Hand-over note after the visit to the electrical wholesaler

They want a 25 kVA single-phase, ventilated dry-type distribution transformer to stand outdoors on a concrete pad beside small workshops and pump houses. Oil is not allowed on these sites. We expect 2,000 a year. It is a middle-priced product: buyers compare prices, but they remember failures.

**Electrical**
- 60 Hz. Supply 480 V or 240 V, load 120/240 V on three wires. Some sites will reconnect it for 120 V alone.
- Site voltage runs up to 4 % high and 9 % low. Correction in steps no coarser than 3 %.
- At least 98 % efficient at 35 % load.
- Must survive a short circuit at the load terminals for 2 s.
- Full load on a 40 °C day, with 90 °C site cable.

**Site**
- Rainproof. No opening may pass a 12.7 mm rod.
- No louder than 45 dB(A).
- At most 650 mm wide, 600 mm deep and 1,000 mm high, conduit fittings aside, and at most 180 kg.
- Existing pads have four 1/2 in anchors, 466 mm across by 350 mm front to back.
- Supply and load arrive from the left in two 1-1/4 in conduits (44 mm holes), with 4 AWG wire for a 480 V supply and 1 AWG for the load. The 120 V connection uses one cable per terminal, up to 300 kcmil, which needs 127 mm of bending space.
- Once it is set down, its back is out of reach. An electrician wires it and changes voltage from the front, supply off, with ordinary hand tools.
- It comes by truck on rough roads and is set down by a small crane.

**Our side**
We are a transformer maker with our own winding and sheet-metal shops. We can pay for small tools, but not for cabinet-sized dies, and skilled winders are scarce.

The designer's answer:

**What the brief turns into**

At 25 kVA the supply current is 25,000/480 = 52 A, and 58 A when the site runs 10 % low. The load current is 104 A at 240 V, or 208 A at 120 V alone. Two supply voltages and two load voltages call for windings in equal halves that can be joined in series or in parallel. I add my own load cases: 2 g sideways on the truck, twice the weight on the slings, and a 150 N shove on a terminal while it is being wired.

**One coil or two**

A single coil on a middle leg is the obvious rival. Doubling the layers, with a 10 mm air duct kept for every 10 mm of winding, makes it about 430 mm deep. With 111 mm for terminals in front and 41 mm for air behind, that is 582 mm, which leaves 18 mm of the 600 for two rain hoods. Stretching the coil upward instead adds 210 mm and takes the cabinet to about 1,090. So I use a two-leg core with a coil on each leg. Each coil is 192 x 270 mm and 234 high.

I choose 3 V a turn. The legs are 80 x 114 mm, about 87.5 cm² of net iron, so the flux density is 3/(4.44 x 60 x 0.00875) = 1.29 T. That is modest for grain-oriented steel and helps with the hum. The 0.3 mm sheets are sheared, stacked and laced at the corners, so finished coils drop over the legs before the top yoke goes in. The clamp bolts pass outside the core, 158 mm from its middle against a half width of 143, so no sheet is drilled.

**Windings**

Each primary has 84 turns of 9 x 4 mm aluminium strip in four layers. Each coil also has two secondaries of 20 turns with two strips in hand. Both run at 52/36 = 104/72 = 1.45 A/mm². Aluminium makes larger coils than copper would, but they fit and the metal is cheaper.

If each 120 V half sat on its own leg, a load on one half would leave the ampere-turns of both legs unbalanced and pull the two voltages apart. I therefore put the inner secondary of one leg in series with the outer one of the other. That costs two bridges behind the upper clamp.

Nominal is 80 turns, and taps at every second turn from 84 to 72 give +5 % to -10 % in 2.5 % steps. The tapped turns loop out of the outer layer to tabs on a board at the front. The board's grooves take the spanner's torque, so it never reaches a turn.

Everything touching the windings is class 220: aramid paper, glass cloth, high-temperature glass polyester and varnish. A 150 K rise on a 40 °C day then leaves 30 K for hot spots.

**Getting eight lugs within reach**

All eight lugs on one bar, 82 mm apart, would span 7 x 82 + 34 = 608 mm. With 25 mm of air at each end that is 658, wider than the cabinet may be. So there are two bars of GPO-3 laminate: supply lugs H above, load lugs X below.

All lugs open downward. Rails 200 mm high put the X lug mouths 146 mm above the floor. Rails 20 mm lower would leave 126, too little for 300 kcmil. The load cables then lie in the cool incoming air. The H lugs hang in front of the coils, and I pay for that in wire temperature.

The straps are 34 x 6.35 mm aluminium. At the lug hole 208 A gives 208/((34 - 8.4) x 6.35) = 1.3 A/mm². Two links on each bar lie stacked for series and move apart for parallel. Their bolts have square necks in square holes, so one 10 mm spanner from the front does the links, the taps and the panel screws. Conical washers keep the joints pressed as the aluminium creeps.

**Standing, shaking and humming**

The feet are channels with their anchor holes 466 x 350. The core's rails stand directly over them on four rubber pads, so the core's weight squeezes the thin floor but does not bend it. Core and coils weigh about 117 kg, or 287 N a pad. Rubber bushes keep the mount bolts off the rails. Tall rails would sway, so a brace joins them.

Frame parts are 3.42 mm S235, laser-cut, folded and powder-coated. Four ears on the upper clamps take the slings with the cover off. At 770 N each, the 24 x 3.42 mm beside a hole sees 9 MPa.

**Air in, rain out**

Losses at full load are about 785 W. The floor has 136 slots of 38 x 8 mm, about 395 cm². Two grilles of 50 slots near the top give 290 cm². The hoods' lips end 6 mm below the lowest grille slot.

The cabinet is 1.52 mm DC01 steel. At 2,000 a year, and with no large dies, the slotted sheets, the sides and the cover go to the turret punch, the plain panels and the hoods to the laser, and all to the press brake. Self-clinching nuts let every case screw be worked from outside. Straps, links and tap tabs run from 8,000 to 28,000 a year and are small, so strip dies pay there. Lugs, conduit fittings, clips, braid, earth bar and fasteners are bought.

**Order of assembly**

1. Wind the coils with their ducts, leads and tap boards.
2. Stack the legs and lower yoke; fit lower clamps, rails and brace.
3. Lower the coils onto their blocks, wedge them, lace in the top yoke, and fit the upper clamps and tie rods.
4. Fit bridges, bars and straps; weld the leads; varnish and bake. Then add lugs, links and jumpers.
5. Bolt the core to floor and feet; fit sides, grilles, rear panel, hoods and cover.
6. On site, pull in the load wires first, then the supply wires in front of them, and close the front panel.

**Check against the brief**

- **Voltages:** met by moving links; 160 primary to 80 secondary turns is 2:1. A 240 V supply draws up to 116 A, so it needs thicker wire than 4 AWG. Larger clips for it must come in a bag with every unit; they aren't in the model yet.
- **Correction:** met, +5 % to -10 %; the largest step is 2/72 = 2.8 %. Each jumper's tie must be cut and renewed at each change.
- **Efficiency:** met by calculation. At 35 % load, 75 + 0.35² x 710 = 162 W lost in 8,750, so 98.2 % with the windings at 170 °C, and 98.4 % at 75 °C.
- **Short circuit:** to be tested. With an estimated 5.5 % impedance the current is 104/0.055 = 1.9 kA, and I build for 2.6 kA for 2 s. A fault on one half alone may draw 3.2 kA, with less force but more heating. In the secondaries that is 3,200/72 = 44 A/mm², which in 2 s warms them by about 80 K, from 190 to 270 °C, and to about 300 °C at the hot spots. Their 20 x 3.42 mm leads warm by about 90 K, the links by less. Whether metal and varnish bear that must be tested at 3.2 kA for 2 s too; any part that fails needs more metal, and thicker strip means larger coils.
- **40 °C day:** missed as yet for the supply wire, otherwise to be tested. I estimate 75 to 92 °C on the last stretch of supply wire, against its 90 °C rating. This is the weakest point of the layout. The supply wires must therefore end on lugs low in the front bay, in the incoming air, with our own 200 °C leads, sized for 116 A, from there up to straps H1 and H4. Their room beside the load cables has to be worked out.
- **Rain:** to be tested. **Rod:** met, with 8 mm slots against 12.7.
- **Noise:** to be tested.
- **Size:** met, 591 x 525 x 882 mm over screw heads and hoods, within 650 x 600 x 1,000.
- **Mass:** met, an estimated 140 to 157 kg of the 180 allowed; the slings are reckoned on the higher figure.
- **Anchors and conduits:** met for 120/240 V, but the conduits are missed for 120 V alone, whose thick cables need the 2 in knockout in the right wall. As the load arrives from the left, that wall must get one too; its place among the elbows and cleats has to be worked out. **Bending space:** met, 146 mm where 127 is needed.
- **Front access, hand tools:** met for wiring and voltage changes, with spanners, hex keys and cutters. The conduit glands are tightened outside, on the left.
- **Truck:** to be tested once the brace joint is stronger. I estimate up to 220 MPa beside the brace bolts at 2 g, close to the steel's 235 yield. That is too little in hand for an estimate, and repeated jolts can crack steel below yield. The joint needs thicker steel or more bolts, and a fatigue sum, before release.
- **Crane:** met, but the cover must come off first, and its screws are then refitted from both sides.
- **Price:** not costed.
- **Winders:** not shown to suffice. We need 4,000 coils a year, each with three windings and seven tap loops; the winding hours have to be worked out.

I haven't yet put the lower supply lugs, the left knockout or the larger clips into the model that follows. All three hold up its release, and so do the brace joint and the test at 3.2 kA.

design.py (build123d, millimetres) builds the pieces and their assembly, and ends with product, the parts list, where each made piece names the folder of its shop programs. Its other words: bodies: what moves as one, the first standing still; joins: how the copies of a body hold; joints: a tree, each at 0 in the pose drawn; after: joints that move first; holds_by: the pair that keeps a setting, or hand, or load; order: each copy with the way it comes from, and how far; show: about six seconds of the product at work; stands: false if it is held, hung or bolted down; mounted: what a wall, door or bench holds; comes_out: pulls right out; yearly: how many are made in a year; spec: the ratings, loads, sizes and flows of such a product; tools: tool points with their payload; harnesses: wires and cables with their ends, holds and runs, cut to length. Part 1 of 4:

FILE: design.py
"""Ventilated dry-type distribution transformer: 25 kVA, single-phase, 60 Hz, 240 x 480 V to 120/240 V, with weathershields."""

from math import acos, asin, cos, degrees, radians, sin, tan

from build123d import *


# ---- Stock
SHEET, SHEET_R = 1.52, 1.6  # enclosure steel and its inside bend radius
PLATE, PLATE_R = 3.42, 3.5  # steel of feet, rails, clamps and brackets
BUS, BUS_R = 3.42, 4.5  # aluminium of leads, tap tabs and links
FOLD = SHEET + SHEET_R
M5, M6, M8, M10, M16 = 5, 6, 8, 10, 16
PITCH = {M5: 0.8, M6: 1, M8: 1.25, M10: 1.5, M16: 1.5}
CLEAR = {M5: 5.5, M6: 6.6, M8: 9, M10: 11}
ROUNDING = 3  # corners of labels, pads, bars and stamped conductors
CORNER_R = 2  # free corners of the panels and hoods, which are carried by hand
POINT = 0.6  # chamfer at the end of a thread
MOUTH = 0.5  # countersink of wire bores and tapped holes
CASE_HOLE = 8  # under the heads of the case screws; it takes up the tolerance of the bends
CLINCH_HOLE, CLINCH_SHANK, CLINCH_D, CLINCH_H = 8.7, 0.9, 11, 4  # self-clinching nut M6 behind every screw of the case

# ---- Enclosure
HEIGHT = 882
COVER_W, COVER_D, COVER_LIP = 584, 436, 45
CORNER_GAP = 0.3  # between the lips of the cover
CASE_W, CASE_D = 574, 423  # over the sides and their flanges
FOOT_H = 86
CHANNEL_X, CHANNEL_FLANGE, GAUGE = 208, 44, 25  # back of the foot's web; flange and hole line of every channel
BOLT_X = CHANNEL_X + GAUGE
ANCHOR_D, ANCHOR_Y, ANCHOR_SLOT = 14.3, 175, 19  # holes and open slots for 1/2 in anchor bolts
FOOT_BOLT_Y = 195
SIDE_H, SIDE_FLANGE = HEIGHT - SHEET - FOOT_H, 35
OPENING_W = CASE_W - 2 * SIDE_FLANGE - 4  # folds that lie between the side flanges
FLOOR_W, FLOOR_RIM, FLOOR_RIM_L = CASE_W - 2 * SHEET, 25, 410
SIDE_SCREW_Y, SIDE_SCREW_Z = (-150, 0, 150), 100
SLOT_L, SLOT_W, SLOT_PITCH = 38, 8, 46  # air slots, which stop a 12.7 mm rod
FLOOR_FIELD_X, FLOOR_COLUMNS, FLOOR_ROWS, FLOOR_ROW_PITCH = 104, 4, 17, 22
PANEL_W = 569
PANEL_TOP, PANEL_RETURN = 738, 15
SCREW_X, SCREW_Z, SCREW_PITCH = 266, 137, 262
FLANGE_GAUGE = CASE_W / 2 - SCREW_X
LOW_SCREW_X, LOW_SCREW_Z = 207, 98
EDGE_SCREW_Z = [SCREW_Z + k * SCREW_PITCH for k in range(3)]
PANEL_SCREWS = [(s * SCREW_X, z) for s in (-1, 1) for z in EDGE_SCREW_Z] + [(s * LOW_SCREW_X, LOW_SCREW_Z) for s in (-1, 1)]
GRILLE_Z, GRILLE_H, GRILLE_SCREW_Z = PANEL_TOP + 1, 139, 781
GRILLE_COLUMNS, GRILLE_ROWS, GRILLE_ROW_PITCH = 10, 5, 13
HOOD_Z, HOOD_REACH, HOOD_ANGLE, HOOD_LIP = 828, 48, 33, 9
CHEEK_PLAY = 0.4  # to each side, for the powder and the welding jig
HOOD_W, HOOD_Y = CASE_W + 2 * (CHEEK_PLAY + SHEET), CASE_D / 2 + 2 * SHEET
HOOD_DROP = HOOD_REACH / tan(radians(HOOD_ANGLE))
HOOD_TUCK, HOOD_LAP = 35, 45  # flange under the cover; cheek over the side
CHEEK_FLANGE, CHEEK_FOLD_L = 20, 84
HOOD_SCREW_Y, HOOD_SCREW_Z = 183, 800
COVER_SCREW_Y, COVER_SCREW_Z, DIMPLE_D = 140, 855, 18
COATS = 0.15  # room for the powder on two faces that meet
DIMPLE_H = (COVER_W - CASE_W) / 2 - SHEET - COATS
FILM = 0.25
NAMEPLATE_W, NAMEPLATE_H, NAMEPLATE_Z = 166, 200, 575
WARNING_W, WARNING_H, WARNING_Z, WARNING_ON_COVER = 135, 128, 409, (-16, -150)
HOOD_LABEL_W, HOOD_LABEL_H, LABEL_ON_HOOD = 76, 38, (-28, -58)  # across and along the slope, from the middle of the crease

# ---- Conduit entries: 1-1/4 in trade size, hole 44
ENTRY_D, ENTRY_Y, SUPPLY_Z, LOAD_Z = 44, 105, 250, 182
# Spare entries as (depth, height, hole); all lie ahead of the core's frame and open into the bay under the terminals
LEFT_KNOCKOUTS = ((-165, 140, 22),)  # 1/2 in, for the earth electrode's conductor
RIGHT_KNOCKOUTS = ((-145, 150, 62), (-145, SUPPLY_Z, 50))  # 2 in and 1-1/2 in
KNOCKOUT_H, KNOCKOUT_CUT = 0.9, 0.1  # a slug is sheared right through but for its ties
KNOCKOUT_TIES, KNOCKOUT_TIE = 3, 3  # evenly spaced, so that the slug cannot swivel: it bears 250 N anywhere on its face
ELBOW_D, ELBOW_BORE, ELBOW_R, ELBOW_SHOULDER, ELBOW_RIM_D = 50, 35, 38, 6, 58
ELBOW_SEAM_W, ELBOW_SEAM_H = 6, 0.5  # the moulded band along the elbow's crown
HUB_D, HUB_L, HUB_PITCH = 42, 16, 2.2  # 1-1/4 in conduit thread
THROAT_R = 2  # the hub's rounded nylon mouth is the bushing over which the wires are pulled
HUB_SEAL_BORE, HUB_SEAL_CORD, HUB_GROOVE_W, HUB_GROOVE_DEPTH = 47, 2.5, 3.4, 1.9  # O-ring between shoulder and wall
GLAND_D, GLAND_L, GLAND_THREAD_D, GLAND_PITCH, GLAND_RIM, GLAND_GAP, SOCKET_L = 60, 30, 52, 2, 3, 3, 26
SEAL_L, SEAL_SQUEEZE = 6, 0.6
GLAND_NOSE_R, GLAND_MOUTH_D = 5, 43
LOCK_NUT_D, LOCK_NUT_H, NOTCHES, NOTCH_R, NOTCH_DEPTH = 56, 5, 8, 6, 3
CONDUIT_D = 42
SUPPLY_RUN = ((35, 0), (760, 22), (350, 41), (10, 0))
LOAD_RUN = ((30, 0), (585, 18), (250, 59), (10, 0))

# ---- Coils: both are wound in the same sense, each secondary the other way round from its primary, so that X1 is in phase with H1
# Each 120 V half is the inner secondary of one leg in series with the outer of the other, so that a load on one half is balanced on both legs.
# A secondary is one layer, from the bottom front to the top rear. Its turns count where they pass the window: the left ones stop half a turn short, the right ones run half a turn on.
VA, HZ, VOLTS_A_TURN, SUPPLY_VOLTS, LOAD_VOLTS = 25000, 60, 3, 480, 240
SECONDARY_TURNS, PRIMARY_TURNS, WIRE = 20, 84, (9, 4)  # a winding; aramid-covered strip, two in hand in the secondaries
CORE_LOSS, WINDING_LOSS = 75, 710  # W at full load and 170 C; impedance about 5.5 %, efficiency 98.4 % at 35 % load
WITHSTAND = 25  # times the rated current, borne for 2 s; the impedance holds a short circuit to 18 times (on one half alone 31, with less force)
LAYER_TURNS, TURN_PITCH, TURN_EDGE, MARGIN = 21, 10, 0.8, 12  # four layers in a primary
WINDING_H = LAYER_TURNS * TURN_PITCH
COIL_H = WINDING_H + 2 * MARGIN
BORE = (43, 62, 2)  # half width, half depth and corner radius of the tube's bore
TUBE_WALL, LAYERS, DUCT, BARRIER = 2, 10, 10, 1  # LAYERS: the build on either side of a winding's end duct
LAYER_WRAP, WRAP_NOTCH_W, WRAP_NOTCH_H = 0.25, 98, 30  # aramid between the two secondaries of a coil, within the inner one's build
DUCT_END, DUCT_END_R = 3, 1  # an end duct closes this far short of the side
STICK_W, STICK_WAIST, STICK_FLUTE, STICK_R, STICK_PITCH = 8, 5, 3, 1, 38
STICKS_A_SIDE, SIDE_STICK_PITCH = 4, 44
SIDE_STICK_Y = [(k - (STICKS_A_SIDE - 1) / 2) * SIDE_STICK_PITCH for k in range(STICKS_A_SIDE)]
SECONDARY_CORNER, MAIN_CORNER = (10, 15), (14, 45)  # corner sticks: width, and angle from the coil's end toward its side
SPACER, SPACER_WAIST, SPACER_FLUTE, SPACER_Y = 6, 4, 1.8, SIDE_STICK_Y[-1]  # square sticks between the coils
PARTITION_W, PARTITION_H = 220, 258
WEDGE_W, SIDE_WEDGE_W, WEDGE_TIP = 40, 60, 60  # the tip is cut at this angle to lead it in

# ---- Taps: turns 84, 82 ... 72 from the top are looped out of the outer layer, and each is welded to a tab on the coil's tap board
TAPS, NOMINAL_TAP, TAP_PITCH = 7, 2, 2 * TURN_PITCH
TAP_Z = [(WINDING_H - TURN_PITCH) / 2 - k * TAP_PITCH for k in range(TAPS)]  # from the middle of the coil
LOOP_X, LOOP_L, LOOP_RAMPS = 33, 26, (32, 18)  # outward from the coil's axis; both ramps fall at 45 degrees into the layer
LOOP_H = DUCT + WIRE[1]  # a loop lies over a duct stick, which keeps its weld clear of the other turns
TAP_BOARD_W, TAP_BOARD, TAB_PLAY = 40, 18, 0.3  # its grooves take the spanner's torque, and its ribs keep the jumper off the next tap
TAB_W, TAB_L, TAB_TAIL_W, TAB_TAIL, TAB_R = 16, 36, 10, 60, 2  # the long tail keeps the weld's heat from the contact, which stays hard
TAB_SCREW_X, TAB_SCREW_HOLE, PILOT_D, PILOT_DEPTH, RECESS_D, RECESS_DEPTH = 13, 4, 3, 11, 15, 3.8  # the recess keeps a tap bolt captive by its head
SQUARE_HOLE, SQUARE_HOLE_R = 6.5, 0.5  # in tabs and straps: it holds a bolt's square neck against turning
BAND, BAND_W, BAND_Z = 0.5, 7, 5  # glass tape round the coil and each end of its tap board, set in so that no coil block bears on it

# ---- Core: 87.5 cm2 net, 1.29 T
LAMINATION = 0.3
LEG_W, LEG_PITCH, WINDOW_H = 80, 206, 260
PACKET, PACKETS = 6, 19
STACK, CORE_W = PACKET * PACKETS, LEG_PITCH + LEG_W
WEDGE, SIDE_WEDGE = BORE[1] - STACK / 2, BORE[0] - LEG_W / 2  # nominal: each is packed with aramid paper to suit its gap
LINER, LINER_H, LINER_NOTCH_W, LINER_NOTCH_H = 0.76, 74, 26, 25  # the notch takes the core earth strip
BLOCK_W, BLOCK_L, BLOCK_H = 16, 76, 25  # six at each end of a coil, whose windings a short circuit drives apart with up to 4.5 kN
CLAMP_L, CLAMP_H, CLAMP_BOLT_X = 510, 76, 158
LIFT_X, LIFT_Z, LIFT_D, EAR_W = 190, 50, 32, 56  # upright ears on the upper clamps, for a 1 t hook or a shackle to 3/4 in
EAR_ROOT, EAR_ROOM = 27, 22  # the top flange is cut away down to this height, from this far before an ear
CLAMP_Y, CLAMP_Z = STACK / 2 + LINER, COIL_H / 2 + BLOCK_H + CLAMP_H / 2  # from the middle of the core
TIE_Y, TIE_L, CLAMP_BOLT_L = CLAMP_Y + GAUGE, 320, 140
RAIL_H, RAIL_FOOT_L, RAIL_TOP_L, RAIL_STRAIGHT = 200, 300, 210, 20  # they leave 146 of bending space under the X lugs, where 300 kcmil needs 127
BRACE_H, BRACE_FLANGE, BRACE_GAUGE, BRACE_BOLT_PITCH = 185, 35, 20, 160  # it joins the rails, so that the core cannot sway sideways
PAD, PAD_L, PAD_Y, PAD_HOLE = 10, 50, 125, 16  # the rail's hole takes the spigot of a rubber bush
CUSHION, CUSHION_D, BUSH_BORE, SPIGOT_D, SPIGOT_L, SPIGOT_R = 5, 30, 10.5, 15.6, 3, 0.8
FLOOR_Z = FOOT_H + SHEET
RAIL_Z = FLOOR_Z + PAD
CORE_Y, CORE_Z = 35, RAIL_Z + RAIL_H + CLAMP_H / 2 + CLAMP_Z

# ---- Terminals: depths forward from the middle of the core, heights from the middle of a bar. All lugs open downward, the X lugs into the bay under the coils.
BAR_L, BAR_H, BAR, BAR_Y, BAR_BOLT_X = 430, 40, 9.53, 177, 198
BRACKET_X, BRACKET_H, BRACKET_FLANGE, BRACKET_BOLT_X = 218, 32, 35, 240
TERMINAL_PITCH = 82
TERMINAL_X = [(k - 1.5) * TERMINAL_PITCH for k in range(4)]  # from the left: H1 H3 H2 H4 above, X4 X2 X3 X1 below
STRAP, STRAP_R, STRAP_BOLT_Z, STRAP_BEND_Z = 6.35, 10, -10.5, 34
STRAP_W, STRAP_END_Z, TAIL_Y, LINK_Z, LUG_Z = 34, -90, 153, -39, -64
PEG_D, PEG_H, PEG_HOLE, PEG_Z = 8, 3.2, 8.3, 10  # half-sheared beside the bolt, it keeps a strap from turning on the bar
SUPPORT_W, SUPPORT_H, SUPPORT_FOOT, SUPPORT_BOLT_PITCH = 24, 175, 25, 18  # an upright of the bars' laminate on the lower bar: it keeps the jumpers apart, and off taps and coils
HOUSING_W, HOUSING_DEPTH = BAR_H + 0.6, 2  # across its back; it sits over the bar
SUPPORT_TIE_Z, SUPPORT_TIE_PITCH = 128, 20  # each jumper is tied through two holes
SUPPORT_BOLT_HOLES, SUPPORT_TIE_HOLES = ([(0, z + s * pitch / 2) for s in (-1, 1)] for z, pitch in ((0, SUPPORT_BOLT_PITCH), (SUPPORT_TIE_Z, SUPPORT_TIE_PITCH)))
BAR_HOLES, PEG_HOLES = sorted([(-BAR_BOLT_X, 0), *((x, STRAP_BOLT_Z) for x in TERMINAL_X), *SUPPORT_BOLT_HOLES, (BAR_BOLT_X, 0)]), [(x, PEG_Z) for x in TERMINAL_X]
TAIL_Z = STRAP_BEND_Z + STRAP_R + STRAP
TAP_X = LEG_PITCH / 2 - TERMINAL_PITCH  # inward from the coil's axis: a socket reaches the tap bolts between two straps
LINK_W, LINKS = 20, 2  # a side: stacked in series, moved apart for the parallel connection
SECONDARY_LEAD_W, PRIMARY_LEAD_W, LEAD_GAP = 20, 12, 5
LEAD_LAP = WIRE[0]  # a lead lies on the end turn alone
BEAD_ROOM = 5  # round the weld of a lead to its winding
LEAD_X = TERMINAL_X[3] - LEG_PITCH / 2  # from the coil's axis
INNER_LEAD_X = LEG_PITCH / 2 - LEAD_X
LEAD_JOG = INNER_LEAD_X - TERMINAL_PITCH / 2
RISER_Y, LEAD_END_Y, JOG_START, KNEE_Y = 148, 165, 25, (102, 144)
FINISH_REACH, FINISH_TOP, BRIDGE_GAP = 48, 75, 14  # the finish leads rise behind the upper rear clamp, where two bridges join them across
SLEEVE, SLEEVE_SHORT = 0.6, 36  # a sleeve ends this far short of a bend or lap, out of the weld's heat
LUG_W, LUG_H, LUG_BODY, LUG_TANG, LUG_TIP, LUG_NECK, LUG_R = 26, 32, 24, 5, 10, 14, 0.8
LUG_HOLE, LUG_BORE, LUG_BORE_H = 8.4, 17.5, 13  # lug M8, from 6 AWG to 300 kcmil: one cable carries the 208 A of the 120 V connection
LUG_SCREW_L, LUG_SCREW_NOSE = 20, 3
LUG_RIB_W, LUG_RIB_H, LUG_RIB_Y = 4, 2.5, STRAP_END_Z - LUG_Z - 0.4  # it hooks past the end of the strap, so that the lug cannot turn
LUG_SHUT = 2.25  # the screw of an empty lug seats this far over the bore's floor
LUG_MOUTH_Y, LUG_SCREW_Y, LUG_FLOOR = -LUG_NECK - LUG_BODY, -LUG_NECK - LUG_BODY / 2, LUG_BORE_H - LUG_BORE / 2
RING_HOLE, RING_W, RING, RING_L, RING_TUBE, RING_BORE, RING_BARREL = 6.4, 12, 2, 24, 7.5, 5.5, 11  # lug M6, 16 mm2
RING_AXIS, RING_DROOP = RING_TUBE / 2 + 0.1, 30

# ---- Earthing
EARTH_BAR_L, EARTH_BAR_W, EARTH_BAR_H, EARTH_BAR_Y, EARTH_BAR_Z = 108, 16, 19, -122, 380
EARTH_STUD_PITCH, EARTH_WIRE_PITCH, EARTH_BORE, EARTH_BORE_H, EARTH_SCREW_L = 92, 18, 9, 7, 12  # four ways, each to 1 AWG
EARTH_STUD_L, EARTH_SHUT = 30, 1.9  # the screw of the free way seats this far over the bore's floor
EARTH_STUD_X, EARTH_WAY_X = (-EARTH_STUD_PITCH / 2, EARTH_STUD_PITCH / 2), [(k - 1.5) * EARTH_WIRE_PITCH for k in range(4)]
STRIP_W, STRIP_TUCK, STRIP_END = 20, 22, 11  # core earth strip and bonding braid
BRAID, BRAID_R, BRAID_Y, BRAID_PAD = 2, 12, -120, 25

# ---- Wires: diameters over the insulation and over the conductor, and kind. The site's are stranded copper, XHHW-2, for 90 C wet or dry.
SUPPLY_WIRE, LOAD_WIRE, EARTH_WIRE = (7.7, 5.9, "AWG4 XLPE 600 V"), (10.2, 8.4, "AWG1 XLPE 600 V"), (6.4, 4.7, "AWG6 XLPE 600 V")
JUMPER_WIRE = (8.2, 5.1, "16 mm2 silicone 600 V")  # 7 tinned strands, under glass braid, 200 C; stiff enough to stay as it is bent
WIRE_BEND = 4  # radius, in diameters, to which the ways are set out where there is room
FLATTENED = 2 / 3  # of its diameter is left of a conductor under a tight set screw
JUMPER_L = 500  # between the rings; both are alike and reach all seven taps, and are tied anew after a tap change
JUMPER_RISE, JUMPER_APPROACH, JUMPER_SLACK = 30, 24, 8  # a jumper's angle at the support; corners and slack of its way from there to the tap
SUPPLY_LANE_Y = 193  # the supply wires rise in this plane, clear of the panel, the tips of its screws and the coils
SUPPLY_TURN_Y, SUPPLY_KNEE_Z, SUPPLY_FOOT_X, SUPPLY_APPROACH = 184, 165, 175, 28  # corners of their ways; the last is from a clip or lug
LOAD_SWING, BREAKOUT = 45, 50  # the load wires swing forward at this angle past the base rail, and each leaves the bundle this far before its lug
EARTH_LOOP, EARTH_KNEE_Z, EARTH_APPROACH = 50, 265, 25  # corners of the earth wires: from the supply cleat, above the cleat bracket, from the earth bar
EARTH_RISER_X, BOND_RISER_Y = 188, 128  # the load's earth wire and the neutral bond rise here, left of lug X4

# ---- What holds the wires. Rubber-lined P-clips: bore, bundle to stud, and the liner's straight run and arc
WIRE_CLIP, SUPPLY_CLEAT, LOAD_CLEAT = (7, 12, 4.4, 278), (15, 16, 6.7, 293), (22, 19.5, 8.4, 301)  # each bore is a little under what it grips
CLIP_W, CLIP_BAND, CLIP_BEND, CLIP_GAP, CLIP_HOLE, CLIP_END_R, CLIP_STUD_L = 12, 0.8, 1.5, 0.2, 5.3, 4.8, 12
CLIP_LINER, CLIP_LINER_W, CLIP_LIP, CLIP_LIP_W, CLIP_PLAY = 1.5, 14.4, 0.8, 2, 0.1  # the liner grips the edges of the band
CLIP_Y, LEFT_CLIP_Z, RIGHT_CLIP_Z = SUPPLY_LANE_Y - WIRE_CLIP[1], (350, 465), (220, 465)  # studs in the side walls
FLOOR_CLIP_X, FLOOR_CLIP_Y = (-140, 0, 140), 200  # studs behind the floor's front rim: the wire lies off the sheet, in the cool incoming air
CLEAT_Y, CLEAT_W, CLEAT_FLANGE, CLEAT_GAUGE, CLEAT_STUD_PITCH = 150, 25, 70, 60, 32  # bracket ahead of the hubs, with a cleat on each flange
CLEAT_H = SUPPLY_Z - LOAD_Z + (LOAD_CLEAT[0] - SUPPLY_CLEAT[0]) / 2 + PLATE  # each bundle lies level with its hub
CLEAT_Z = SUPPLY_Z - SUPPLY_CLEAT[0] / 2 - CLIP_LINER - CLIP_BAND - CLEAT_H / 2

FRONT, REAR, LEFT, RIGHT, ABOVE, BELOW = (0, -1, 0), (0, 1, 0), (-1, 0, 0), (1, 0, 0), (0, 0, 1), (0, 0, -1)
UP = (Align.CENTER, Align.CENTER, Align.MIN)
DOWN = (Align.CENTER, Align.CENTER, Align.MAX)


def grown(outline, build, end_duct=0):
    """A coil outline after a further build all round and a duct at front and back."""
    half_w, half_d, radius = outline
    return half_w + build, half_d + build + end_duct, radius + build


SECONDARY_IN = grown(BORE, TUBE_WALL)
UNDER_WRAP, OVER_WRAP, OUTER_SECONDARY_IN = grown(SECONDARY_IN, LAYERS - LAYER_WRAP), grown(SECONDARY_IN, LAYERS), grown(SECONDARY_IN, LAYERS, DUCT)
SECONDARY_OUT = grown(OUTER_SECONDARY_IN, LAYERS)
PRIMARY_IN = grown(SECONDARY_OUT, BARRIER + DUCT)
PRIMARY_OUT = grown(PRIMARY_IN, 2 * LAYERS, DUCT)
SECONDARY_DUCT_Y, MAIN_DUCT_Y, PRIMARY_DUCT_Y = SECONDARY_IN[1] + LAYERS + DUCT / 2, PRIMARY_IN[1] - DUCT / 2, PRIMARY_IN[1] + LAYERS + DUCT / 2
BLOCK_X = [k * (PRIMARY_IN[0] + LAYERS) for k in (-1, 0, 1)]  # the outer blocks carry the primary's sides, close to the clamp's web
PARTITION = LEG_PITCH - 2 * (PRIMARY_OUT[0] + SPACER)
INNER_ROOT_Y, OUTER_ROOT_Y, PRIMARY_LEAD_Y = UNDER_WRAP[1] + BUS, OUTER_SECONDARY_IN[1], PRIMARY_IN[1]
LEAD_TOP, START_GAP = CLAMP_Z + TAIL_Z - COIL_H / 2, CLAMP_Z - TAIL_Z - BUS - COIL_H / 2  # from a coil's end to a lead on an upper and on a lower strap
TAB_EDGE = [(TAB_L / 2, TAB_W / 2), (-TAB_L / 2, TAB_W / 2), (TAB_TAIL_W - TAB_W - TAB_L / 2, TAB_TAIL_W / 2), (-TAB_TAIL, TAB_TAIL_W / 2)]
TAB_OUTLINE = [(x, s * y) for s in (1, -1) for x, y in TAB_EDGE[::s]]
# Start leads of the inner, the left outer and the right outer secondary: depth of root, jog
START_LEAD, OUTER_LEADS = (INNER_ROOT_Y, 0), [(OUTER_ROOT_Y, s * LEAD_JOG) for s in (-1, 1)]
# Leads of the left and the right primary: width, depth of root and riser, jog
PRIMARY_LEADS = [(PRIMARY_LEAD_W, PRIMARY_LEAD_Y, RISER_Y, s * LEAD_JOG) for s in (1, -1)]


# ---------------------------------------------------------------- Shared features
def folded(points, thickness, radius, left=1.0):
    """Section of bent sheet along the points, with that share of its thickness on their left, and that inside radius."""
    line = [Vector(*p) for p in points]
    ways = [(b - a).normalized() for a, b in zip(line, line[1:])]
    normals = [Vector(-w.Y, w.X) for w in ways]
    mitres = [normals[0], *((a + b) / (1 + a.dot(b)) for a, b in zip(normals, normals[1:])), normals[-1]]
    right_face = [p - m * thickness * (1 - left) for p, m in zip(line, mitres)]
    left_face = [p + m * thickness * left for p, m in zip(line, mitres)]
    with BuildSketch() as section:
        Polygon(*right_face, *left_face[::-1], align=None)
        for on_right, on_left, a, b in zip(right_face[1:], left_face[1:], ways, ways[1:]):
            inner, outer = (on_left, on_right) if a.cross(b).Z > 0 else (on_right, on_left)
            fillet(section.vertices().sort_by_distance(inner)[0], radius)
            fillet(section.vertices().sort_by_distance(outer)[0], radius + thickness)
    return section.sketch


def channel(low, high, flange, thickness=PLATE, radius=PLATE_R):
    """Section of a channel with the back of its web on the upright axis."""
    return folded([(flange, high), (0, high), (0, low), (flange, low)], thickness, radius)


def pan(width, rim):
    """Section of a sheet pan, open upward."""
    return folded([(-width / 2, rim), (-width / 2, 0), (width / 2, 0), (width / 2, rim)], SHEET, SHEET_R)


def end_corners(bar, end, through):
    """The two edges that run through a flat bar's thickness at one end."""
    return bar.edges().filter_by(through).sort_by_distance(end)[:2]


def facing(point, way):
    """A place at the point with its z along the way."""
    return Plane(origin=point, z_dir=way).location


# ---------------------------------------------------------------- Enclosure
# Clinch nuts and studs of the floor and of a side: on the sheet's outer face, with z pointing inward
FLOOR_NUTS = [facing((s * LOW_SCREW_X, t * CASE_D / 2, LOW_SCREW_Z - FOOT_H), (0, -t, 0)) for t in (-1, 1) for s in (-1, 1)]
FLOOR_NUTS += [facing((s * FLOOR_W / 2, y, SIDE_SCREW_Z - FOOT_H), (-s, 0, 0)) for s in (-1, 1) for y in SIDE_SCREW_Y]
SIDE_NUTS = [facing((FLANGE_GAUGE, t * CASE_D / 2, z - FOOT_H), (0, -t, 0)) for t in (-1, 1) for z in (*EDGE_SCREW_Z, GRILLE_SCREW_Z)]
SIDE_NUTS += [facing((0, t * y, z - FOOT_H), RIGHT) for t in (-1, 1) for y, z in ((HOOD_SCREW_Y, HOOD_SCREW_Z), (COVER_SCREW_Y, COVER_SCREW_Z))]
LEFT_STUDS = [facing((0, -y, z - FOOT_H), RIGHT) for y, heights in ((CLIP_Y, LEFT_CLIP_Z), (CLEAT_Y, [CLEAT_Z + s * CLEAT_STUD_PITCH / 2 for s in (-1, 1)])) for z in heights]
RIGHT_STUDS = [facing((0, CLIP_Y, z - FOOT_H), RIGHT) for z in RIGHT_CLIP_Z]


def make_foot():
    with BuildPart() as foot:
        with BuildSketch(Plane.XZ):
            add(channel(0, FOOT_H, CHANNEL_FLANGE))
        extrude(amount=CASE_D / 2, both=True)
        with BuildSketch():
            with Locations((GAUGE, -ANCHOR_Y), (GAUGE, ANCHOR_Y)):
                Circle(ANCHOR_D / 2)
            with Locations((GAUGE, -CASE_D / 2), (GAUGE, CASE_D / 2)):
                SlotOverall(2 * ANCHOR_SLOT, ANCHOR_D, rotation=90)
        extrude(amount=PLATE, mode=Mode.SUBTRACT)
        with BuildSketch(Plane.XY.offset(FOOT_H)):  # pierced alike from both ends, so that one foot serves either side
            with Locations(*[(GAUGE, s * (PAD_Y + t * CORE_Y)) for s in (-1, 1) for t in (-1, 1)]):
                Circle(CLEAR[M10] / 2)
            with Locations((GAUGE, -FOOT_BOLT_Y), (GAUGE, FOOT_BOLT_Y)):
                Circle(CLEAR[M8] / 2)
        extrude(amount=-PLATE, mode=Mode.SUBTRACT)
    return foot.part


def make_floor():
    with BuildPart() as floor:
        with BuildSketch(Plane.XZ):
            add(pan(FLOOR_W, FLOOR_RIM))
        extrude(amount=FLOOR_RIM_L / 2, both=True)
        with BuildSketch(Plane.YZ):
            add(pan(CASE_D, FLOOR_RIM))
        extrude(amount=OPENING_W / 2, both=True)
        with BuildSketch():
            with Locations((-FLOOR_FIELD_X, 0), (FLOOR_FIELD_X, 0)):
                with GridLocations(SLOT_PITCH, FLOOR_ROW_PITCH, FLOOR_COLUMNS, FLOOR_ROWS):
                    SlotOverall(SLOT_L, SLOT_W)
            with GridLocations(2 * BOLT_X, 2 * FOOT_BOLT_Y, 2, 2):
                Circle(CLEAR[M8] / 2)
            with Locations((0, CORE_Y)):
                with GridLocations(2 * BOLT_X, 2 * PAD_Y, 2, 2):
                    Circle(CLEAR[M10] / 2)
            with Locations((0, BRAID_Y)):
                Circle(CLEAR[M6] / 2)
            with Locations(*[(x, -FLOOR_CLIP_Y) for x in FLOOR_CLIP_X]):
                Circle(M5 / 2)
        extrude(amount=SHEET, mode=Mode.SUBTRACT)
        with Locations(*FLOOR_NUTS):
            Cylinder(CLINCH_HOLE / 2, SHEET, align=UP, mode=Mode.SUBTRACT)
    return floor.part


def side_panel(studs, knockouts):
    """A side with its flanges toward +x."""
    with BuildPart() as side:
        with BuildSketch():
            add(channel(-CASE_D / 2, CASE_D / 2, SIDE_FLANGE, SHEET, SHEET_R))
        extrude(amount=SIDE_H)
        with BuildSketch(Plane.YZ):
            with Locations(*[(y, SIDE_SCREW_Z - FOOT_H) for y in SIDE_SCREW_Y]):
                Circle(CASE_HOLE / 2)
        extrude(amount=SHEET, mode=Mode.SUBTRACT)
        for y, z, d in knockouts:
            with Locations(facing((KNOCKOUT_H, y, z - FOOT_H), RIGHT)):
                Cylinder(d / 2, SHEET, align=DOWN, mode=Mode.SUBTRACT)
                Cylinder(d / 2, SHEET, align=UP)
            with BuildSketch(Plane.YZ):  # the cut round the slug, which the powder seals
                with Locations((y, z - FOOT_H)):
                    Circle(d / 2)
                    Circle(d / 2 - KNOCKOUT_CUT, mode=Mode.SUBTRACT)
                    with PolarLocations(d / 2, KNOCKOUT_TIES, start_angle=90):
                        Rectangle(d / 2, KNOCKOUT_TIE, mode=Mode.SUBTRACT)
            extrude(amount=KNOCKOUT_H + SHEET, mode=Mode.SUBTRACT)
        for places, d in ((SIDE_NUTS, CLINCH_HOLE), (studs, M5)):
            with Locations(*places):
                Cylinder(d / 2, SHEET, align=UP, mode=Mode.SUBTRACT)
    return side.part


def make_left_side():
    with BuildPart() as side:
        add(side_panel(LEFT_STUDS, LEFT_KNOCKOUTS))
        with BuildSketch(Plane.YZ):
            with Locations(*[(-ENTRY_Y, z - FOOT_H) for z in (SUPPLY_Z, LOAD_Z)]):
                Circle(ENTRY_D / 2)
            with Locations((EARTH_BAR_Y, EARTH_BAR_Z - FOOT_H)):
                with GridLocations(EARTH_STUD_PITCH, 0, 2, 1):
                    Circle(M6 / 2)
        extrude(amount=SHEET, mode=Mode.SUBTRACT)
    return side.part


def make_right_side():
    return side_panel(RIGHT_STUDS, [(-y, z, d) for y, z, d in RIGHT_KNOCKOUTS])


def make_access_panel():
    height = PANEL_TOP - FOOT_H
    with BuildPart() as panel:
        with BuildSketch(Plane.XZ):
            RectangleRounded(PANEL_W, height - FOLD - SHEET, CORNER_R, align=(Align.CENTER, Align.MIN))
        extrude(amount=-SHEET)
        with BuildSketch(Plane.YZ):
            add(folded([(PANEL_RETURN, height), (0, height), (0, 0)], SHEET, SHEET_R))
        extrude(amount=OPENING_W / 2, both=True)
        with BuildSketch(Plane.XZ):
            with Locations(*[(x, z - FOOT_H) for x, z in PANEL_SCREWS]):
                Circle(CASE_HOLE / 2)
        extrude(amount=-SHEET, mode=Mode.SUBTRACT)
    return panel.part


def make_grille():
    with BuildPart() as grille:
        with Locations((0, SHEET / 2, GRILLE_H / 2)):
            Box(PANEL_W, SHEET, GRILLE_H - 2 * (FOLD + SHEET))
        with BuildSketch(Plane.YZ):
            add(channel(0, GRILLE_H, PANEL_RETURN, SHEET, SHEET_R))
        extrude(amount=OPENING_W / 2, both=True)
        with BuildSketch(Plane.XZ):
            with Locations((0, GRILLE_SCREW_Z - GRILLE_Z)):
                with GridLocations(SLOT_PITCH, GRILLE_ROW_PITCH, GRILLE_COLUMNS, GRILLE_ROWS):
                    SlotOverall(SLOT_L, SLOT_W)
                with GridLocations(2 * SCREW_X, 0, 2, 1):
                    Circle(CASE_HOLE / 2)
        extrude(amount=-SHEET, mode=Mode.SUBTRACT)
    return grille.part


def make_weathershield():
    """The origin is the crease under the cover; the hood slopes out toward -y."""
    with BuildPart() as hood:
        with BuildSketch(Plane.YZ):
            add(folded([(0, HOOD_TUCK), (0, 0), (-HOOD_REACH, -HOOD_DROP), (-HOOD_REACH, -HOOD_DROP - HOOD_LIP)], SHEET, SHEET_R))
        extrude(amount=HOOD_W / 2, both=True)
        corners = hood.edges().filter_by(Axis.Y).group_by(Axis.Z)
        fillet(corners[0] + corners[-1], CORNER_R)
    return hood.part


def make_right_cheek():
    """It closes the hood's end: a flange under the slope, and a plate that laps the side. The origin is the end of the hood's crease."""
    across_slope = Plane(origin=(0, -HOOD_REACH / 2, -HOOD_DROP / 2), x_dir=(1, 0, 0), z_dir=(0, HOOD_REACH, HOOD_DROP))
    top, bottom = (across_slope.from_local_coords((0, 2 * FOLD, s * CHEEK_FOLD_L / 2)) for s in (1, -1))
    with BuildPart() as cheek:
        with BuildSketch(across_slope):
            add(folded([(-CHEEK_FLANGE, SHEET), (0, SHEET), (0, 2 * FOLD)], SHEET, SHEET_R))
        extrude(amount=CHEEK_FOLD_L / 2, both=True)
        with BuildSketch(Plane.YZ) as plate:
            Polygon((top.Y, top.Z), (bottom.Y, bottom.Z), (HOOD_LAP, bottom.Z), (HOOD_LAP, top.Z), align=None)
            fillet(plate.vertices().group_by(Axis.X)[-1], CORNER_R)
            with Locations((HOOD_Y - HOOD_SCREW_Y, HOOD_SCREW_Z - HOOD_Z)):
                Circle(CASE_HOLE / 2, mode=Mode.SUBTRACT)
        extrude(amount=-SHEET)
    return cheek.part


def make_left_cheek():
    with BuildPart() as cheek:
        add(make_right_cheek())
        mirror(about=Plane.YZ, mode=Mode.REPLACE)
    return cheek.part


def make_top_cover():
    """Drawn open side up, as it is folded; the front and rear lips lap the ends of the side lips."""
    dimples = [facing((s * COVER_W / 2, t * COVER_SCREW_Y, HEIGHT - COVER_SCREW_Z), (-s, 0, 0)) for s in (-1, 1) for t in (-1, 1)]
    with BuildPart() as cover:
        with BuildSketch(Plane.XZ):
            add(pan(COVER_W, COVER_LIP))
        extrude(amount=COVER_D / 2 - FOLD, both=True)
        with BuildSketch(Plane.YZ):
            add(pan(COVER_D, COVER_LIP))
        extrude(amount=COVER_W / 2 - FOLD, both=True)
        with BuildSketch(Plane.XY.offset(FOLD + CORNER_GAP)):
            with GridLocations(0, COVER_D - SHEET, 1, 2):
                Rectangle(COVER_W, SHEET)
            with GridLocations(COVER_W - SHEET, 0, 2, 1):
                Rectangle(SHEET, COVER_D - 2 * (SHEET + CORNER_GAP))
        extrude(amount=COVER_LIP - FOLD - CORNER_GAP)
        with Locations(*dimples):  # they bear on the sides
            with Locations((0, 0, SHEET)):
                Cone(DIMPLE_D / 2 + DIMPLE_H, DIMPLE_D / 2, DIMPLE_H, align=UP)
            Cone(DIMPLE_D / 2 + DIMPLE_H, DIMPLE_D / 2, DIMPLE_H, align=UP, mode=Mode.SUBTRACT)
            Cylinder(CASE_HOLE / 2, DIMPLE_H + SHEET, align=UP, mode=Mode.SUBTRACT)
    return cover.part


def label(width, height):
    with BuildPart() as film:
        with BuildSketch():
            RectangleRounded(width, height, ROUNDING)
        extrude(amount=FILM)
    return film.part


def make_nameplate():
    return label(NAMEPLATE_W, NAMEPLATE_H)


def make_warning_label():
    return label(WARNING_W, WARNING_H)


def make_hood_label():
    return label(HOOD_LABEL_W, HOOD_LABEL_H)


# ---------------------------------------------------------------- Core and its frame
def lapped_limb(span):
    """Strips along x, stacked along z; the packets reach into the corner at one end and at the other in turn."""
    with BuildPart() as limb:
        with Locations(*[((-1) ** k * LEG_W / 2, 0, (k - (PACKETS - 1) / 2) * PACKET) for k in range(PACKETS)]):
            Box(span, LEG_W, PACKET)
    return limb.part


def make_core_leg():
    return lapped_limb(WINDOW_H + LEG_W)


def make_core_yoke():
    return lapped_limb(LEG_PITCH)


def clamp_channel():
    with BuildPart() as clamp:
        with BuildSketch(Plane.YZ):
            add(channel(-CLAMP_H / 2, CLAMP_H / 2, CHANNEL_FLANGE))
        extrude(amount=CLAMP_L / 2, both=True)
        with BuildSketch(Plane.XZ):
            for x, d in ((CLAMP_BOLT_X, CLEAR[M10]), (BRACKET_BOLT_X, CLEAR[M8])):
                with GridLocations(2 * x, 0, 2, 1):
                    Circle(d / 2)
        extrude(amount=-PLATE, mode=Mode.SUBTRACT)
        with BuildSketch():  # through both flanges: tie rods and rail bolts
            with Locations((-BOLT_X, GAUGE), (BOLT_X, GAUGE)):
                Circle(CLEAR[M10] / 2)
        extrude(amount=CLAMP_H / 2, both=True, mode=Mode.SUBTRACT)
    return clamp.part


def make_core_clamp():
    with BuildPart() as clamp:
        add(clamp_channel())
        with Locations((0, GAUGE, CLAMP_H / 2)):  # earth bolt
            Hole(CLEAR[M6] / 2, PLATE)
    return clamp.part


def make_upper_core_clamp():
    """Its top flange stops short, and the web runs up into two lifting ears."""
    with BuildPart() as clamp:
        add(clamp_channel())
        with BuildSketch(Plane.XZ):
            with Locations((LIFT_X - EAR_W / 2 - EAR_ROOM, EAR_ROOT)):
                RectangleRounded(CLAMP_L / 2, CLAMP_H, ROUNDING, align=Align.MIN)
            mirror(about=Plane.YZ)
        extrude(amount=-CHANNEL_FLANGE, mode=Mode.SUBTRACT)
        with BuildSketch(Plane.XZ):
            with Locations((-LIFT_X, LIFT_Z), (LIFT_X, LIFT_Z)):
                Circle(EAR_W / 2)
                Rectangle(EAR_W, LIFT_Z - EAR_ROOT, align=(Align.CENTER, Align.MAX))
                Circle(LIFT_D / 2, mode=Mode.SUBTRACT)
        extrude(amount=-PLATE)
        roots = [(s * LIFT_X + t * EAR_W / 2, 0, EAR_ROOT) for s in (-1, 1) for t in (-1, 1)]
        fillet([clamp.edges().filter_by(Axis.Y).sort_by_distance(root)[0] for root in roots], ROUNDING)
    return clamp.part


def make_clamp_liner():
    with BuildPart() as liner:
        with BuildSketch():
            Rectangle(CORE_W, LINER_H, align=(Align.CENTER, Align.MAX))
            RectangleRounded(LINER_NOTCH_W, 2 * LINER_NOTCH_H, ROUNDING, mode=Mode.SUBTRACT)
        extrude(amount=LINER)
    return liner.part


def make_core_earth_strip():
    """Pinched between the lower yoke and the front clamp, and bolted under the braid to the clamp's outer flange, whose corner is the origin."""
    depth = CLAMP_Z + CLAMP_H / 2 - WINDOW_H / 2 - LEG_W + STRIP_TUCK
    with BuildPart() as strip:
        with BuildSketch(Plane.YZ):
            add(folded([(0, -depth), (0, 0), (GAUGE + STRIP_END, 0)], LINER, PLATE + PLATE_R))
        extrude(amount=STRIP_W / 2, both=True)
        with Locations((0, GAUGE, LINER)):
            Hole(CLEAR[M6] / 2)
    return strip.part


def make_base_rail():
    edge = [(RAIL_FOOT_L / 2, 0), (RAIL_FOOT_L / 2, RAIL_STRAIGHT), (RAIL_TOP_L / 2, RAIL_H - RAIL_STRAIGHT), (RAIL_TOP_L / 2, RAIL_H)]
    with BuildPart() as rail:
        with BuildSketch(Plane.XZ):
            add(channel(0, RAIL_H, CHANNEL_FLANGE))
        extrude(amount=RAIL_FOOT_L / 2, both=True)
        with BuildSketch(Plane.YZ):
            Polygon(*edge, *[(-y, z) for y, z in edge[::-1]], align=None)
        extrude(amount=CHANNEL_FLANGE, mode=Mode.INTERSECT)
        with Locations((GAUGE, -PAD_Y, PLATE), (GAUGE, PAD_Y, PLATE)):
            Hole(PAD_HOLE / 2, PLATE)
        with Locations((GAUGE, -TIE_Y, RAIL_H), (GAUGE, TIE_Y, RAIL_H)):
            Hole(CLEAR[M10] / 2, PLATE)
        with BuildSketch(Plane.YZ):
            with Locations((0, RAIL_H / 2)):
                with GridLocations(0, BRACE_BOLT_PITCH, 1, 2):
                    Circle(CLEAR[M8] / 2)
        extrude(amount=PLATE, mode=Mode.SUBTRACT)
    return rail.part


def make_rail_brace():
    with BuildPart() as brace:
        with BuildSketch():
            add(folded([(-CHANNEL_X, BRACE_FLANGE), (-CHANNEL_X, 0), (CHANNEL_X, 0), (CHANNEL_X, BRACE_FLANGE)], PLATE, PLATE_R))
        extrude(amount=BRACE_H / 2, both=True)
        with BuildSketch(Plane.YZ):
            with Locations((BRACE_GAUGE, 0)):
                with GridLocations(0, BRACE_BOLT_PITCH, 1, 2):
                    Circle(CLEAR[M8] / 2)
        extrude(amount=CHANNEL_X, both=True, mode=Mode.SUBTRACT)
    return brace.part


def make_isolation_pad():
    with BuildPart() as pad:
        with BuildSketch():
            RectangleRounded(CHANNEL_FLANGE, PAD_L, ROUNDING)
            Circle(CLEAR[M10] / 2, mode=Mode.SUBTRACT)
        extrude(amount=PAD)
    return pad.part


def make_isolation_bush():
    """Its spigot centres the rail on the mount bolt, so that no steel carries the hum into the floor."""
    with BuildPart() as bush:
        Cylinder(SPIGOT_D / 2, SPIGOT_L, align=DOWN)
        fillet(bush.edges().sort_by(Axis.Z)[0], SPIGOT_R)
        Cylinder(CUSHION_D / 2, CUSHION, align=UP)
        Hole(BUSH_BORE / 2)
    return bush.part


def make_coil_block():
    with BuildPart() as block:
        Box(BLOCK_W, BLOCK_L, BLOCK_H, align=UP)
    return block.part


def wedge(width, thickness):
    """Driven between a leg and its coil's tube."""
    with BuildPart() as strip:
        with BuildSketch(Plane.YZ):
            Polygon((0, 0), (thickness, thickness * tan(radians(WEDGE_TIP))), (thickness, COIL_H), (0, COIL_H), align=None)
        extrude(amount=width / 2, both=True)
    return strip.part


def make_coil_wedge():
    return wedge(WEDGE_W, WEDGE)


def make_side_wedge():
    return wedge(SIDE_WEDGE_W, SIDE_WEDGE)


# ---------------------------------------------------------------- Coils
def band(inner, outer):
    """The room between two coil outlines."""
    with BuildSketch() as room:
        for (half_w, half_d, radius), mode in ((outer, Mode.ADD), (inner, Mode.SUBTRACT)):
            RectangleRounded(2 * half_w, 2 * half_d, radius, mode=mode)
    return room.sketch


def wrap(inner, wall):
    with BuildPart() as tube:
        extrude(band(inner, grown(inner, wall)), COIL_H)
    return tube.part


def winding(inner, height):
    """Layers that lie close at the sides and are lifted over an air duct at front and back."""
    middle = grown(inner, LAYERS)
    with BuildPart() as coil:
        extrude(band(inner, grown(inner, 2 * LAYERS, DUCT)), height)
        with BuildSketch() as ducts:
            add(band(middle, grown(middle, 0, DUCT)))
            Rectangle(2 * (middle[0] - DUCT_END), 2 * (middle[1] + DUCT), mode=Mode.INTERSECT)
            corners = ducts.vertices().group_by(Axis.X)
            fillet(corners[0] + corners[-1], DUCT_END_R)
        extrude(amount=height, mode=Mode.SUBTRACT)
    return coil.part


def make_coil_tube():
    return wrap(BORE, TUBE_WALL)


def make_winding_barrier():
    return wrap(SECONDARY_OUT, BARRIER)


def layer(inner, outer):
    with BuildPart() as coil:
        extrude(band(inner, outer), WINDING_H)
    return coil.part


def make_inner_secondary_winding():
    return layer(SECONDARY_IN, UNDER_WRAP)


def make_outer_secondary_winding():
    """It lies close at the sides and is lifted over an air duct at front and back."""
    return layer(OUTER_SECONDARY_IN, SECONDARY_OUT)


def make_layer_wrap():
    """It is cut back in the two duct mouths where leads are welded on."""
    with BuildPart() as paper:
        add(layer(UNDER_WRAP, OVER_WRAP))
        with Locations((0, -OVER_WRAP[1], 0), (0, OVER_WRAP[1], WINDING_H)):
            Box(WRAP_NOTCH_W, DUCT, 2 * WRAP_NOTCH_H, mode=Mode.SUBTRACT)
    return paper.part


def make_left_primary_winding():
    """The edges of the outer layer's turns show, and the tapped turns stand out of it in loops."""
    top, left, right, (outer, inner) = -PRIMARY_OUT[1] - LOOP_H, -LOOP_X - LOOP_L / 2, LOOP_L / 2 - LOOP_X, LOOP_RAMPS
    with BuildPart() as course:
        add(winding(PRIMARY_IN, TURN_PITCH))
        chamfer([edge for face in course.faces().filter_by(Plane.XY) for edge in face.outer_wire().edges()], TURN_EDGE)
    with BuildPart() as loop:
        with BuildSketch():
            add(folded([(left - outer, top + outer), (left, top), (right, top), (right + inner, top + inner)], WIRE[1], WIRE[1]))
        extrude(amount=WIRE[0] / 2, both=True)
    with BuildPart() as coil:
        with Locations(*[(0, 0, k * TURN_PITCH) for k in range(LAYER_TURNS)]):
            add(course.part)
        with Locations(*[(0, 0, WINDING_H / 2 + z) for z in TAP_Z]):
            add(loop.part)
    return coil.part

def make_right_primary_winding():
    """Wound the same way round as the left one, with its loops on the other side."""
    with BuildPart() as coil:
        add(make_left_primary_winding())
        mirror(about=Plane.YZ, mode=Mode.REPLACE)
    return coil.part


def collar(inner, lead_width, duct_y, cut_back):
    """Margin strip, wound in at a winding's end; it is cut back on both sides of the duct where leads are welded on."""
    with BuildPart() as strip:
        add(winding(inner, MARGIN))
        with BuildSketch():
            with Locations((-LEAD_X, -duct_y), (LEAD_X, -duct_y)):
                RectangleRounded(lead_width + 2 * BEAD_ROOM, DUCT + 2 * cut_back, ROUNDING)
        extrude(amount=MARGIN, mode=Mode.SUBTRACT)
    return strip.part


def make_secondary_collar():
    """It leaves room for a bead across the edges of both strips in hand."""
    return collar(SECONDARY_IN, SECONDARY_LEAD_W, SECONDARY_DUCT_Y, 2 * WIRE[1])


def make_primary_collar():
    """The tap band makes up its last lap."""
    with BuildPart() as strip:
        add(collar(PRIMARY_IN, PRIMARY_LEAD_W, MAIN_DUCT_Y, BEAD_ROOM))
        extrude(band(grown(PRIMARY_OUT, -BAND), PRIMARY_OUT), MARGIN, mode=Mode.SUBTRACT)
    return strip.part


def dogbone(width, waist, flute, duct):
    """A stick that holds a duct open along y, with a flute of that radius in each side."""
    with BuildPart() as stick:
        with BuildSketch():
            RectangleRounded(width, duct, STICK_R)
            with GridLocations(waist + 2 * flute, 0, 2, 1):
                Circle(flute, mode=Mode.SUBTRACT)
        extrude(amount=COIL_H)
    return stick.part


def make_duct_stick():
    return dogbone(STICK_W, STICK_WAIST, STICK_FLUTE, DUCT)


def corner_stick(inner, outer, width, angle):
    """It fills a duct's corner between two outlines, so that the taut turns over it keep their radius. The origin is the coil's axis."""
    half_w, half_d, radius = inner
    across = Pos(half_w - radius, half_d - radius) * Rot(Z=-angle)
    with BuildPart() as stick:
        with BuildSketch() as section:
            add(band(inner, outer))
            with Locations(across):
                Rectangle(width, radius + 2 * DUCT, align=(Align.CENTER, Align.MIN), mode=Mode.INTERSECT)
            fillet(section.edges().filter_by(across.y_axis).vertices(), STICK_R)
        extrude(amount=COIL_H)
    return stick.part


def make_secondary_corner_stick():
    return corner_stick(OVER_WRAP, OUTER_SECONDARY_IN, *SECONDARY_CORNER)


def make_main_corner_stick():
    return corner_stick(grown(SECONDARY_OUT, BARRIER), PRIMARY_IN, *MAIN_CORNER)


def make_primary_corner_stick():
    """It stands in line with the main duct's."""
    return corner_stick(grown(PRIMARY_IN, LAYERS), grown(PRIMARY_IN, LAYERS, DUCT), *MAIN_CORNER)


def make_spacer_stick():
    return dogbone(SPACER, SPACER_WAIST, SPACER_FLUTE, SPACER)


def make_coil_partition():
    """It stands in the window between the two primaries, which are 480 V apart."""
    with BuildPart() as board:
        with BuildSketch():
            RectangleRounded(PARTITION_W, PARTITION_H, ROUNDING)
        extrude(amount=PARTITION)
    return board.part


def make_tap_board():
    """Its back lies on z = 0. It is drilled alike on both sides of the bolts, so that one board serves either coil."""
    with BuildPart() as board:
        Box(TAP_BOARD_W, COIL_H, TAP_BOARD, align=UP)
        with Locations(*[(0, y, LOOP_H) for y in TAP_Z]):
            Box(TAP_BOARD_W, TAB_W + TAB_PLAY, TAP_BOARD, align=UP, mode=Mode.SUBTRACT)
            Hole(RECESS_D / 2, RECESS_DEPTH)
            with GridLocations(2 * TAB_SCREW_X, 0, 2, 1):
                Hole(PILOT_D / 2, PILOT_DEPTH)
    return board.part


def make_tap_tab():
    """It lies on z = 0 about its bolt, with its tail toward -x."""
    with BuildPart() as tab:
        with BuildSketch() as blank:
            Polygon(*TAB_OUTLINE, align=None)
            fillet(blank.vertices(), TAB_R)
            RectangleRounded(SQUARE_HOLE, SQUARE_HOLE, SQUARE_HOLE_R, mode=Mode.SUBTRACT)
            with Locations((-TAB_SCREW_X, 0)):
                Circle(TAB_SCREW_HOLE / 2, mode=Mode.SUBTRACT)
        extrude(amount=BUS)
    return tab.part


def make_tap_band():
    """Drawn taut round the left coil's collar, its tap board and the stick under its loops; on the right coil it lies the other way up."""
    half_w, half_d, radius = grown(PRIMARY_OUT, -BAND)
    corners = [Vector(-LOOP_X - STICK_W / 2, -PRIMARY_OUT[1] - DUCT), *(Vector(TAP_X + s * TAP_BOARD_W / 2, -PRIMARY_OUT[1] - TAP_BOARD) for s in (-1, 1))]
    tangents = []
    for s, corner in ((1, corners[-1]), (-1, corners[0])):
        centre = Vector(s * (half_w - radius), radius - half_d)
        reach = corner - centre
        tangents.append(centre + radius * reach.normalized().rotate(Axis.Z, s * degrees(acos(radius / reach.length))))
    with BuildPart() as tape:
        with BuildSketch() as lap:
            RectangleRounded(2 * half_w, 2 * half_d, radius)
            Polygon(*corners, *tangents, align=None)
            held = lap.face()
            offset(amount=BAND)
            add(held, mode=Mode.SUBTRACT)
        extrude(amount=BAND_W / 2, both=True)
    return tape.part


def riser(jog):
    """Middle line of a lead's upright part, seen from the front."""
    low, high = LEAD_GAP + BUS + BUS_R, LEAD_TOP - BUS_R
    knees = [(0, low + JOG_START), (jog, high - JOG_START)] if jog else []
    return [Vector(point) for point in ((0, low + BUS), *knees, (jog, high - BUS))]


def lead(width, root_y, riser_y, jog):
    """Flat bar that leaves a duct at the origin, runs forward over the coil's end, rises with a jog along x, and lies on a strap's tail."""
    reach, line = root_y - riser_y, riser(jog)
    with BuildPart() as bar:
        with BuildSketch(Plane.YZ):
            add(folded([(reach, line[0].Y), (reach, LEAD_GAP), (0, LEAD_GAP), (0, -MARGIN - LEAD_LAP)], BUS, BUS_R))
        extrude(amount=width / 2, both=True)
        with BuildSketch(Plane.XZ.offset(-reach)):
            add(folded(line, width, BUS_R, left=0.5))
        extrude(amount=-BUS)
        with BuildSketch(Plane.YZ.offset(jog)):
            add(folded([(root_y - LEAD_END_Y, LEAD_TOP), (reach, LEAD_TOP), (reach, line[-1].Y)], BUS, BUS_R))
        extrude(amount=width / 2, both=True)
    return bar.part


def make_left_primary_lead():
    return lead(*PRIMARY_LEADS[0])


def make_right_primary_lead():
    with BuildPart() as bar:
        add(make_left_primary_lead())
        mirror(about=Plane.YZ, mode=Mode.REPLACE)
    return bar.part


def make_lead_sleeve(width, root_y, riser_y, jog):
    """It covers that lead from its weld, past the clamp and along the jog."""
    line, middle_y, middle_z = riser(jog)[:3], root_y - riser_y + BUS / 2, LEAD_GAP + BUS / 2
    line[-1] -= (line[-1] - line[-2]).normalized() * SLEEVE_SHORT
    with BuildPart() as sleeve:
        for skin, mode in ((SLEEVE, Mode.ADD), (0, Mode.SUBTRACT)):
            with BuildSketch(Plane.YZ):
                add(folded([(middle_y, line[0].Y), (middle_y, middle_z), (BUS / 2, middle_z), (BUS / 2, BEAD_ROOM - MARGIN)], BUS + 2 * skin, BUS_R - skin, left=0.5))
            extrude(amount=width / 2 + skin, both=True, mode=mode)
            with BuildSketch(Plane.XZ.offset(-middle_y)):
                add(folded(line, width + 2 * skin, BUS_R - skin, left=0.5))
            extrude(amount=BUS / 2 + skin, both=True, mode=mode)
    return sleeve.part


def level_run(root_y, jog, end_y):
    """Middle line of a start lead's level part, seen along the coil."""
    knees = [(0, root_y - KNEE_Y[0]), (jog, root_y - KNEE_Y[1])] if jog else []
    return [Vector(point) for point in ((0, -BUS_R - BUS), *knees, (jog, root_y - end_y))]


def start_lead(root_y, jog):
    """Flat bar that leaves a duct at the origin, runs forward past the coil's lower end with a jog along x, and lies on a strap's tail. It is drawn upside down."""
    line = level_run(root_y, jog, LEAD_END_Y)
    with BuildPart() as bar:
        with BuildSketch(Plane.YZ):
            add(folded([(line[0].Y, START_GAP), (0, START_GAP), (0, -MARGIN - LEAD_LAP)], BUS, BUS_R))
        extrude(amount=SECONDARY_LEAD_W / 2, both=True)
        with BuildSketch(Plane.XY.offset(START_GAP)):
            add(folded(line, SECONDARY_LEAD_W, BUS_R, left=0.5))
        extrude(amount=BUS)
    return bar.part


def make_secondary_start_lead():
    return start_lead(*START_LEAD)


def make_left_outer_lead():
    return start_lead(*OUTER_LEADS[0])


def make_right_outer_lead():
    with BuildPart() as bar:
        add(make_left_outer_lead())
        mirror(about=Plane.YZ, mode=Mode.REPLACE)
    return bar.part
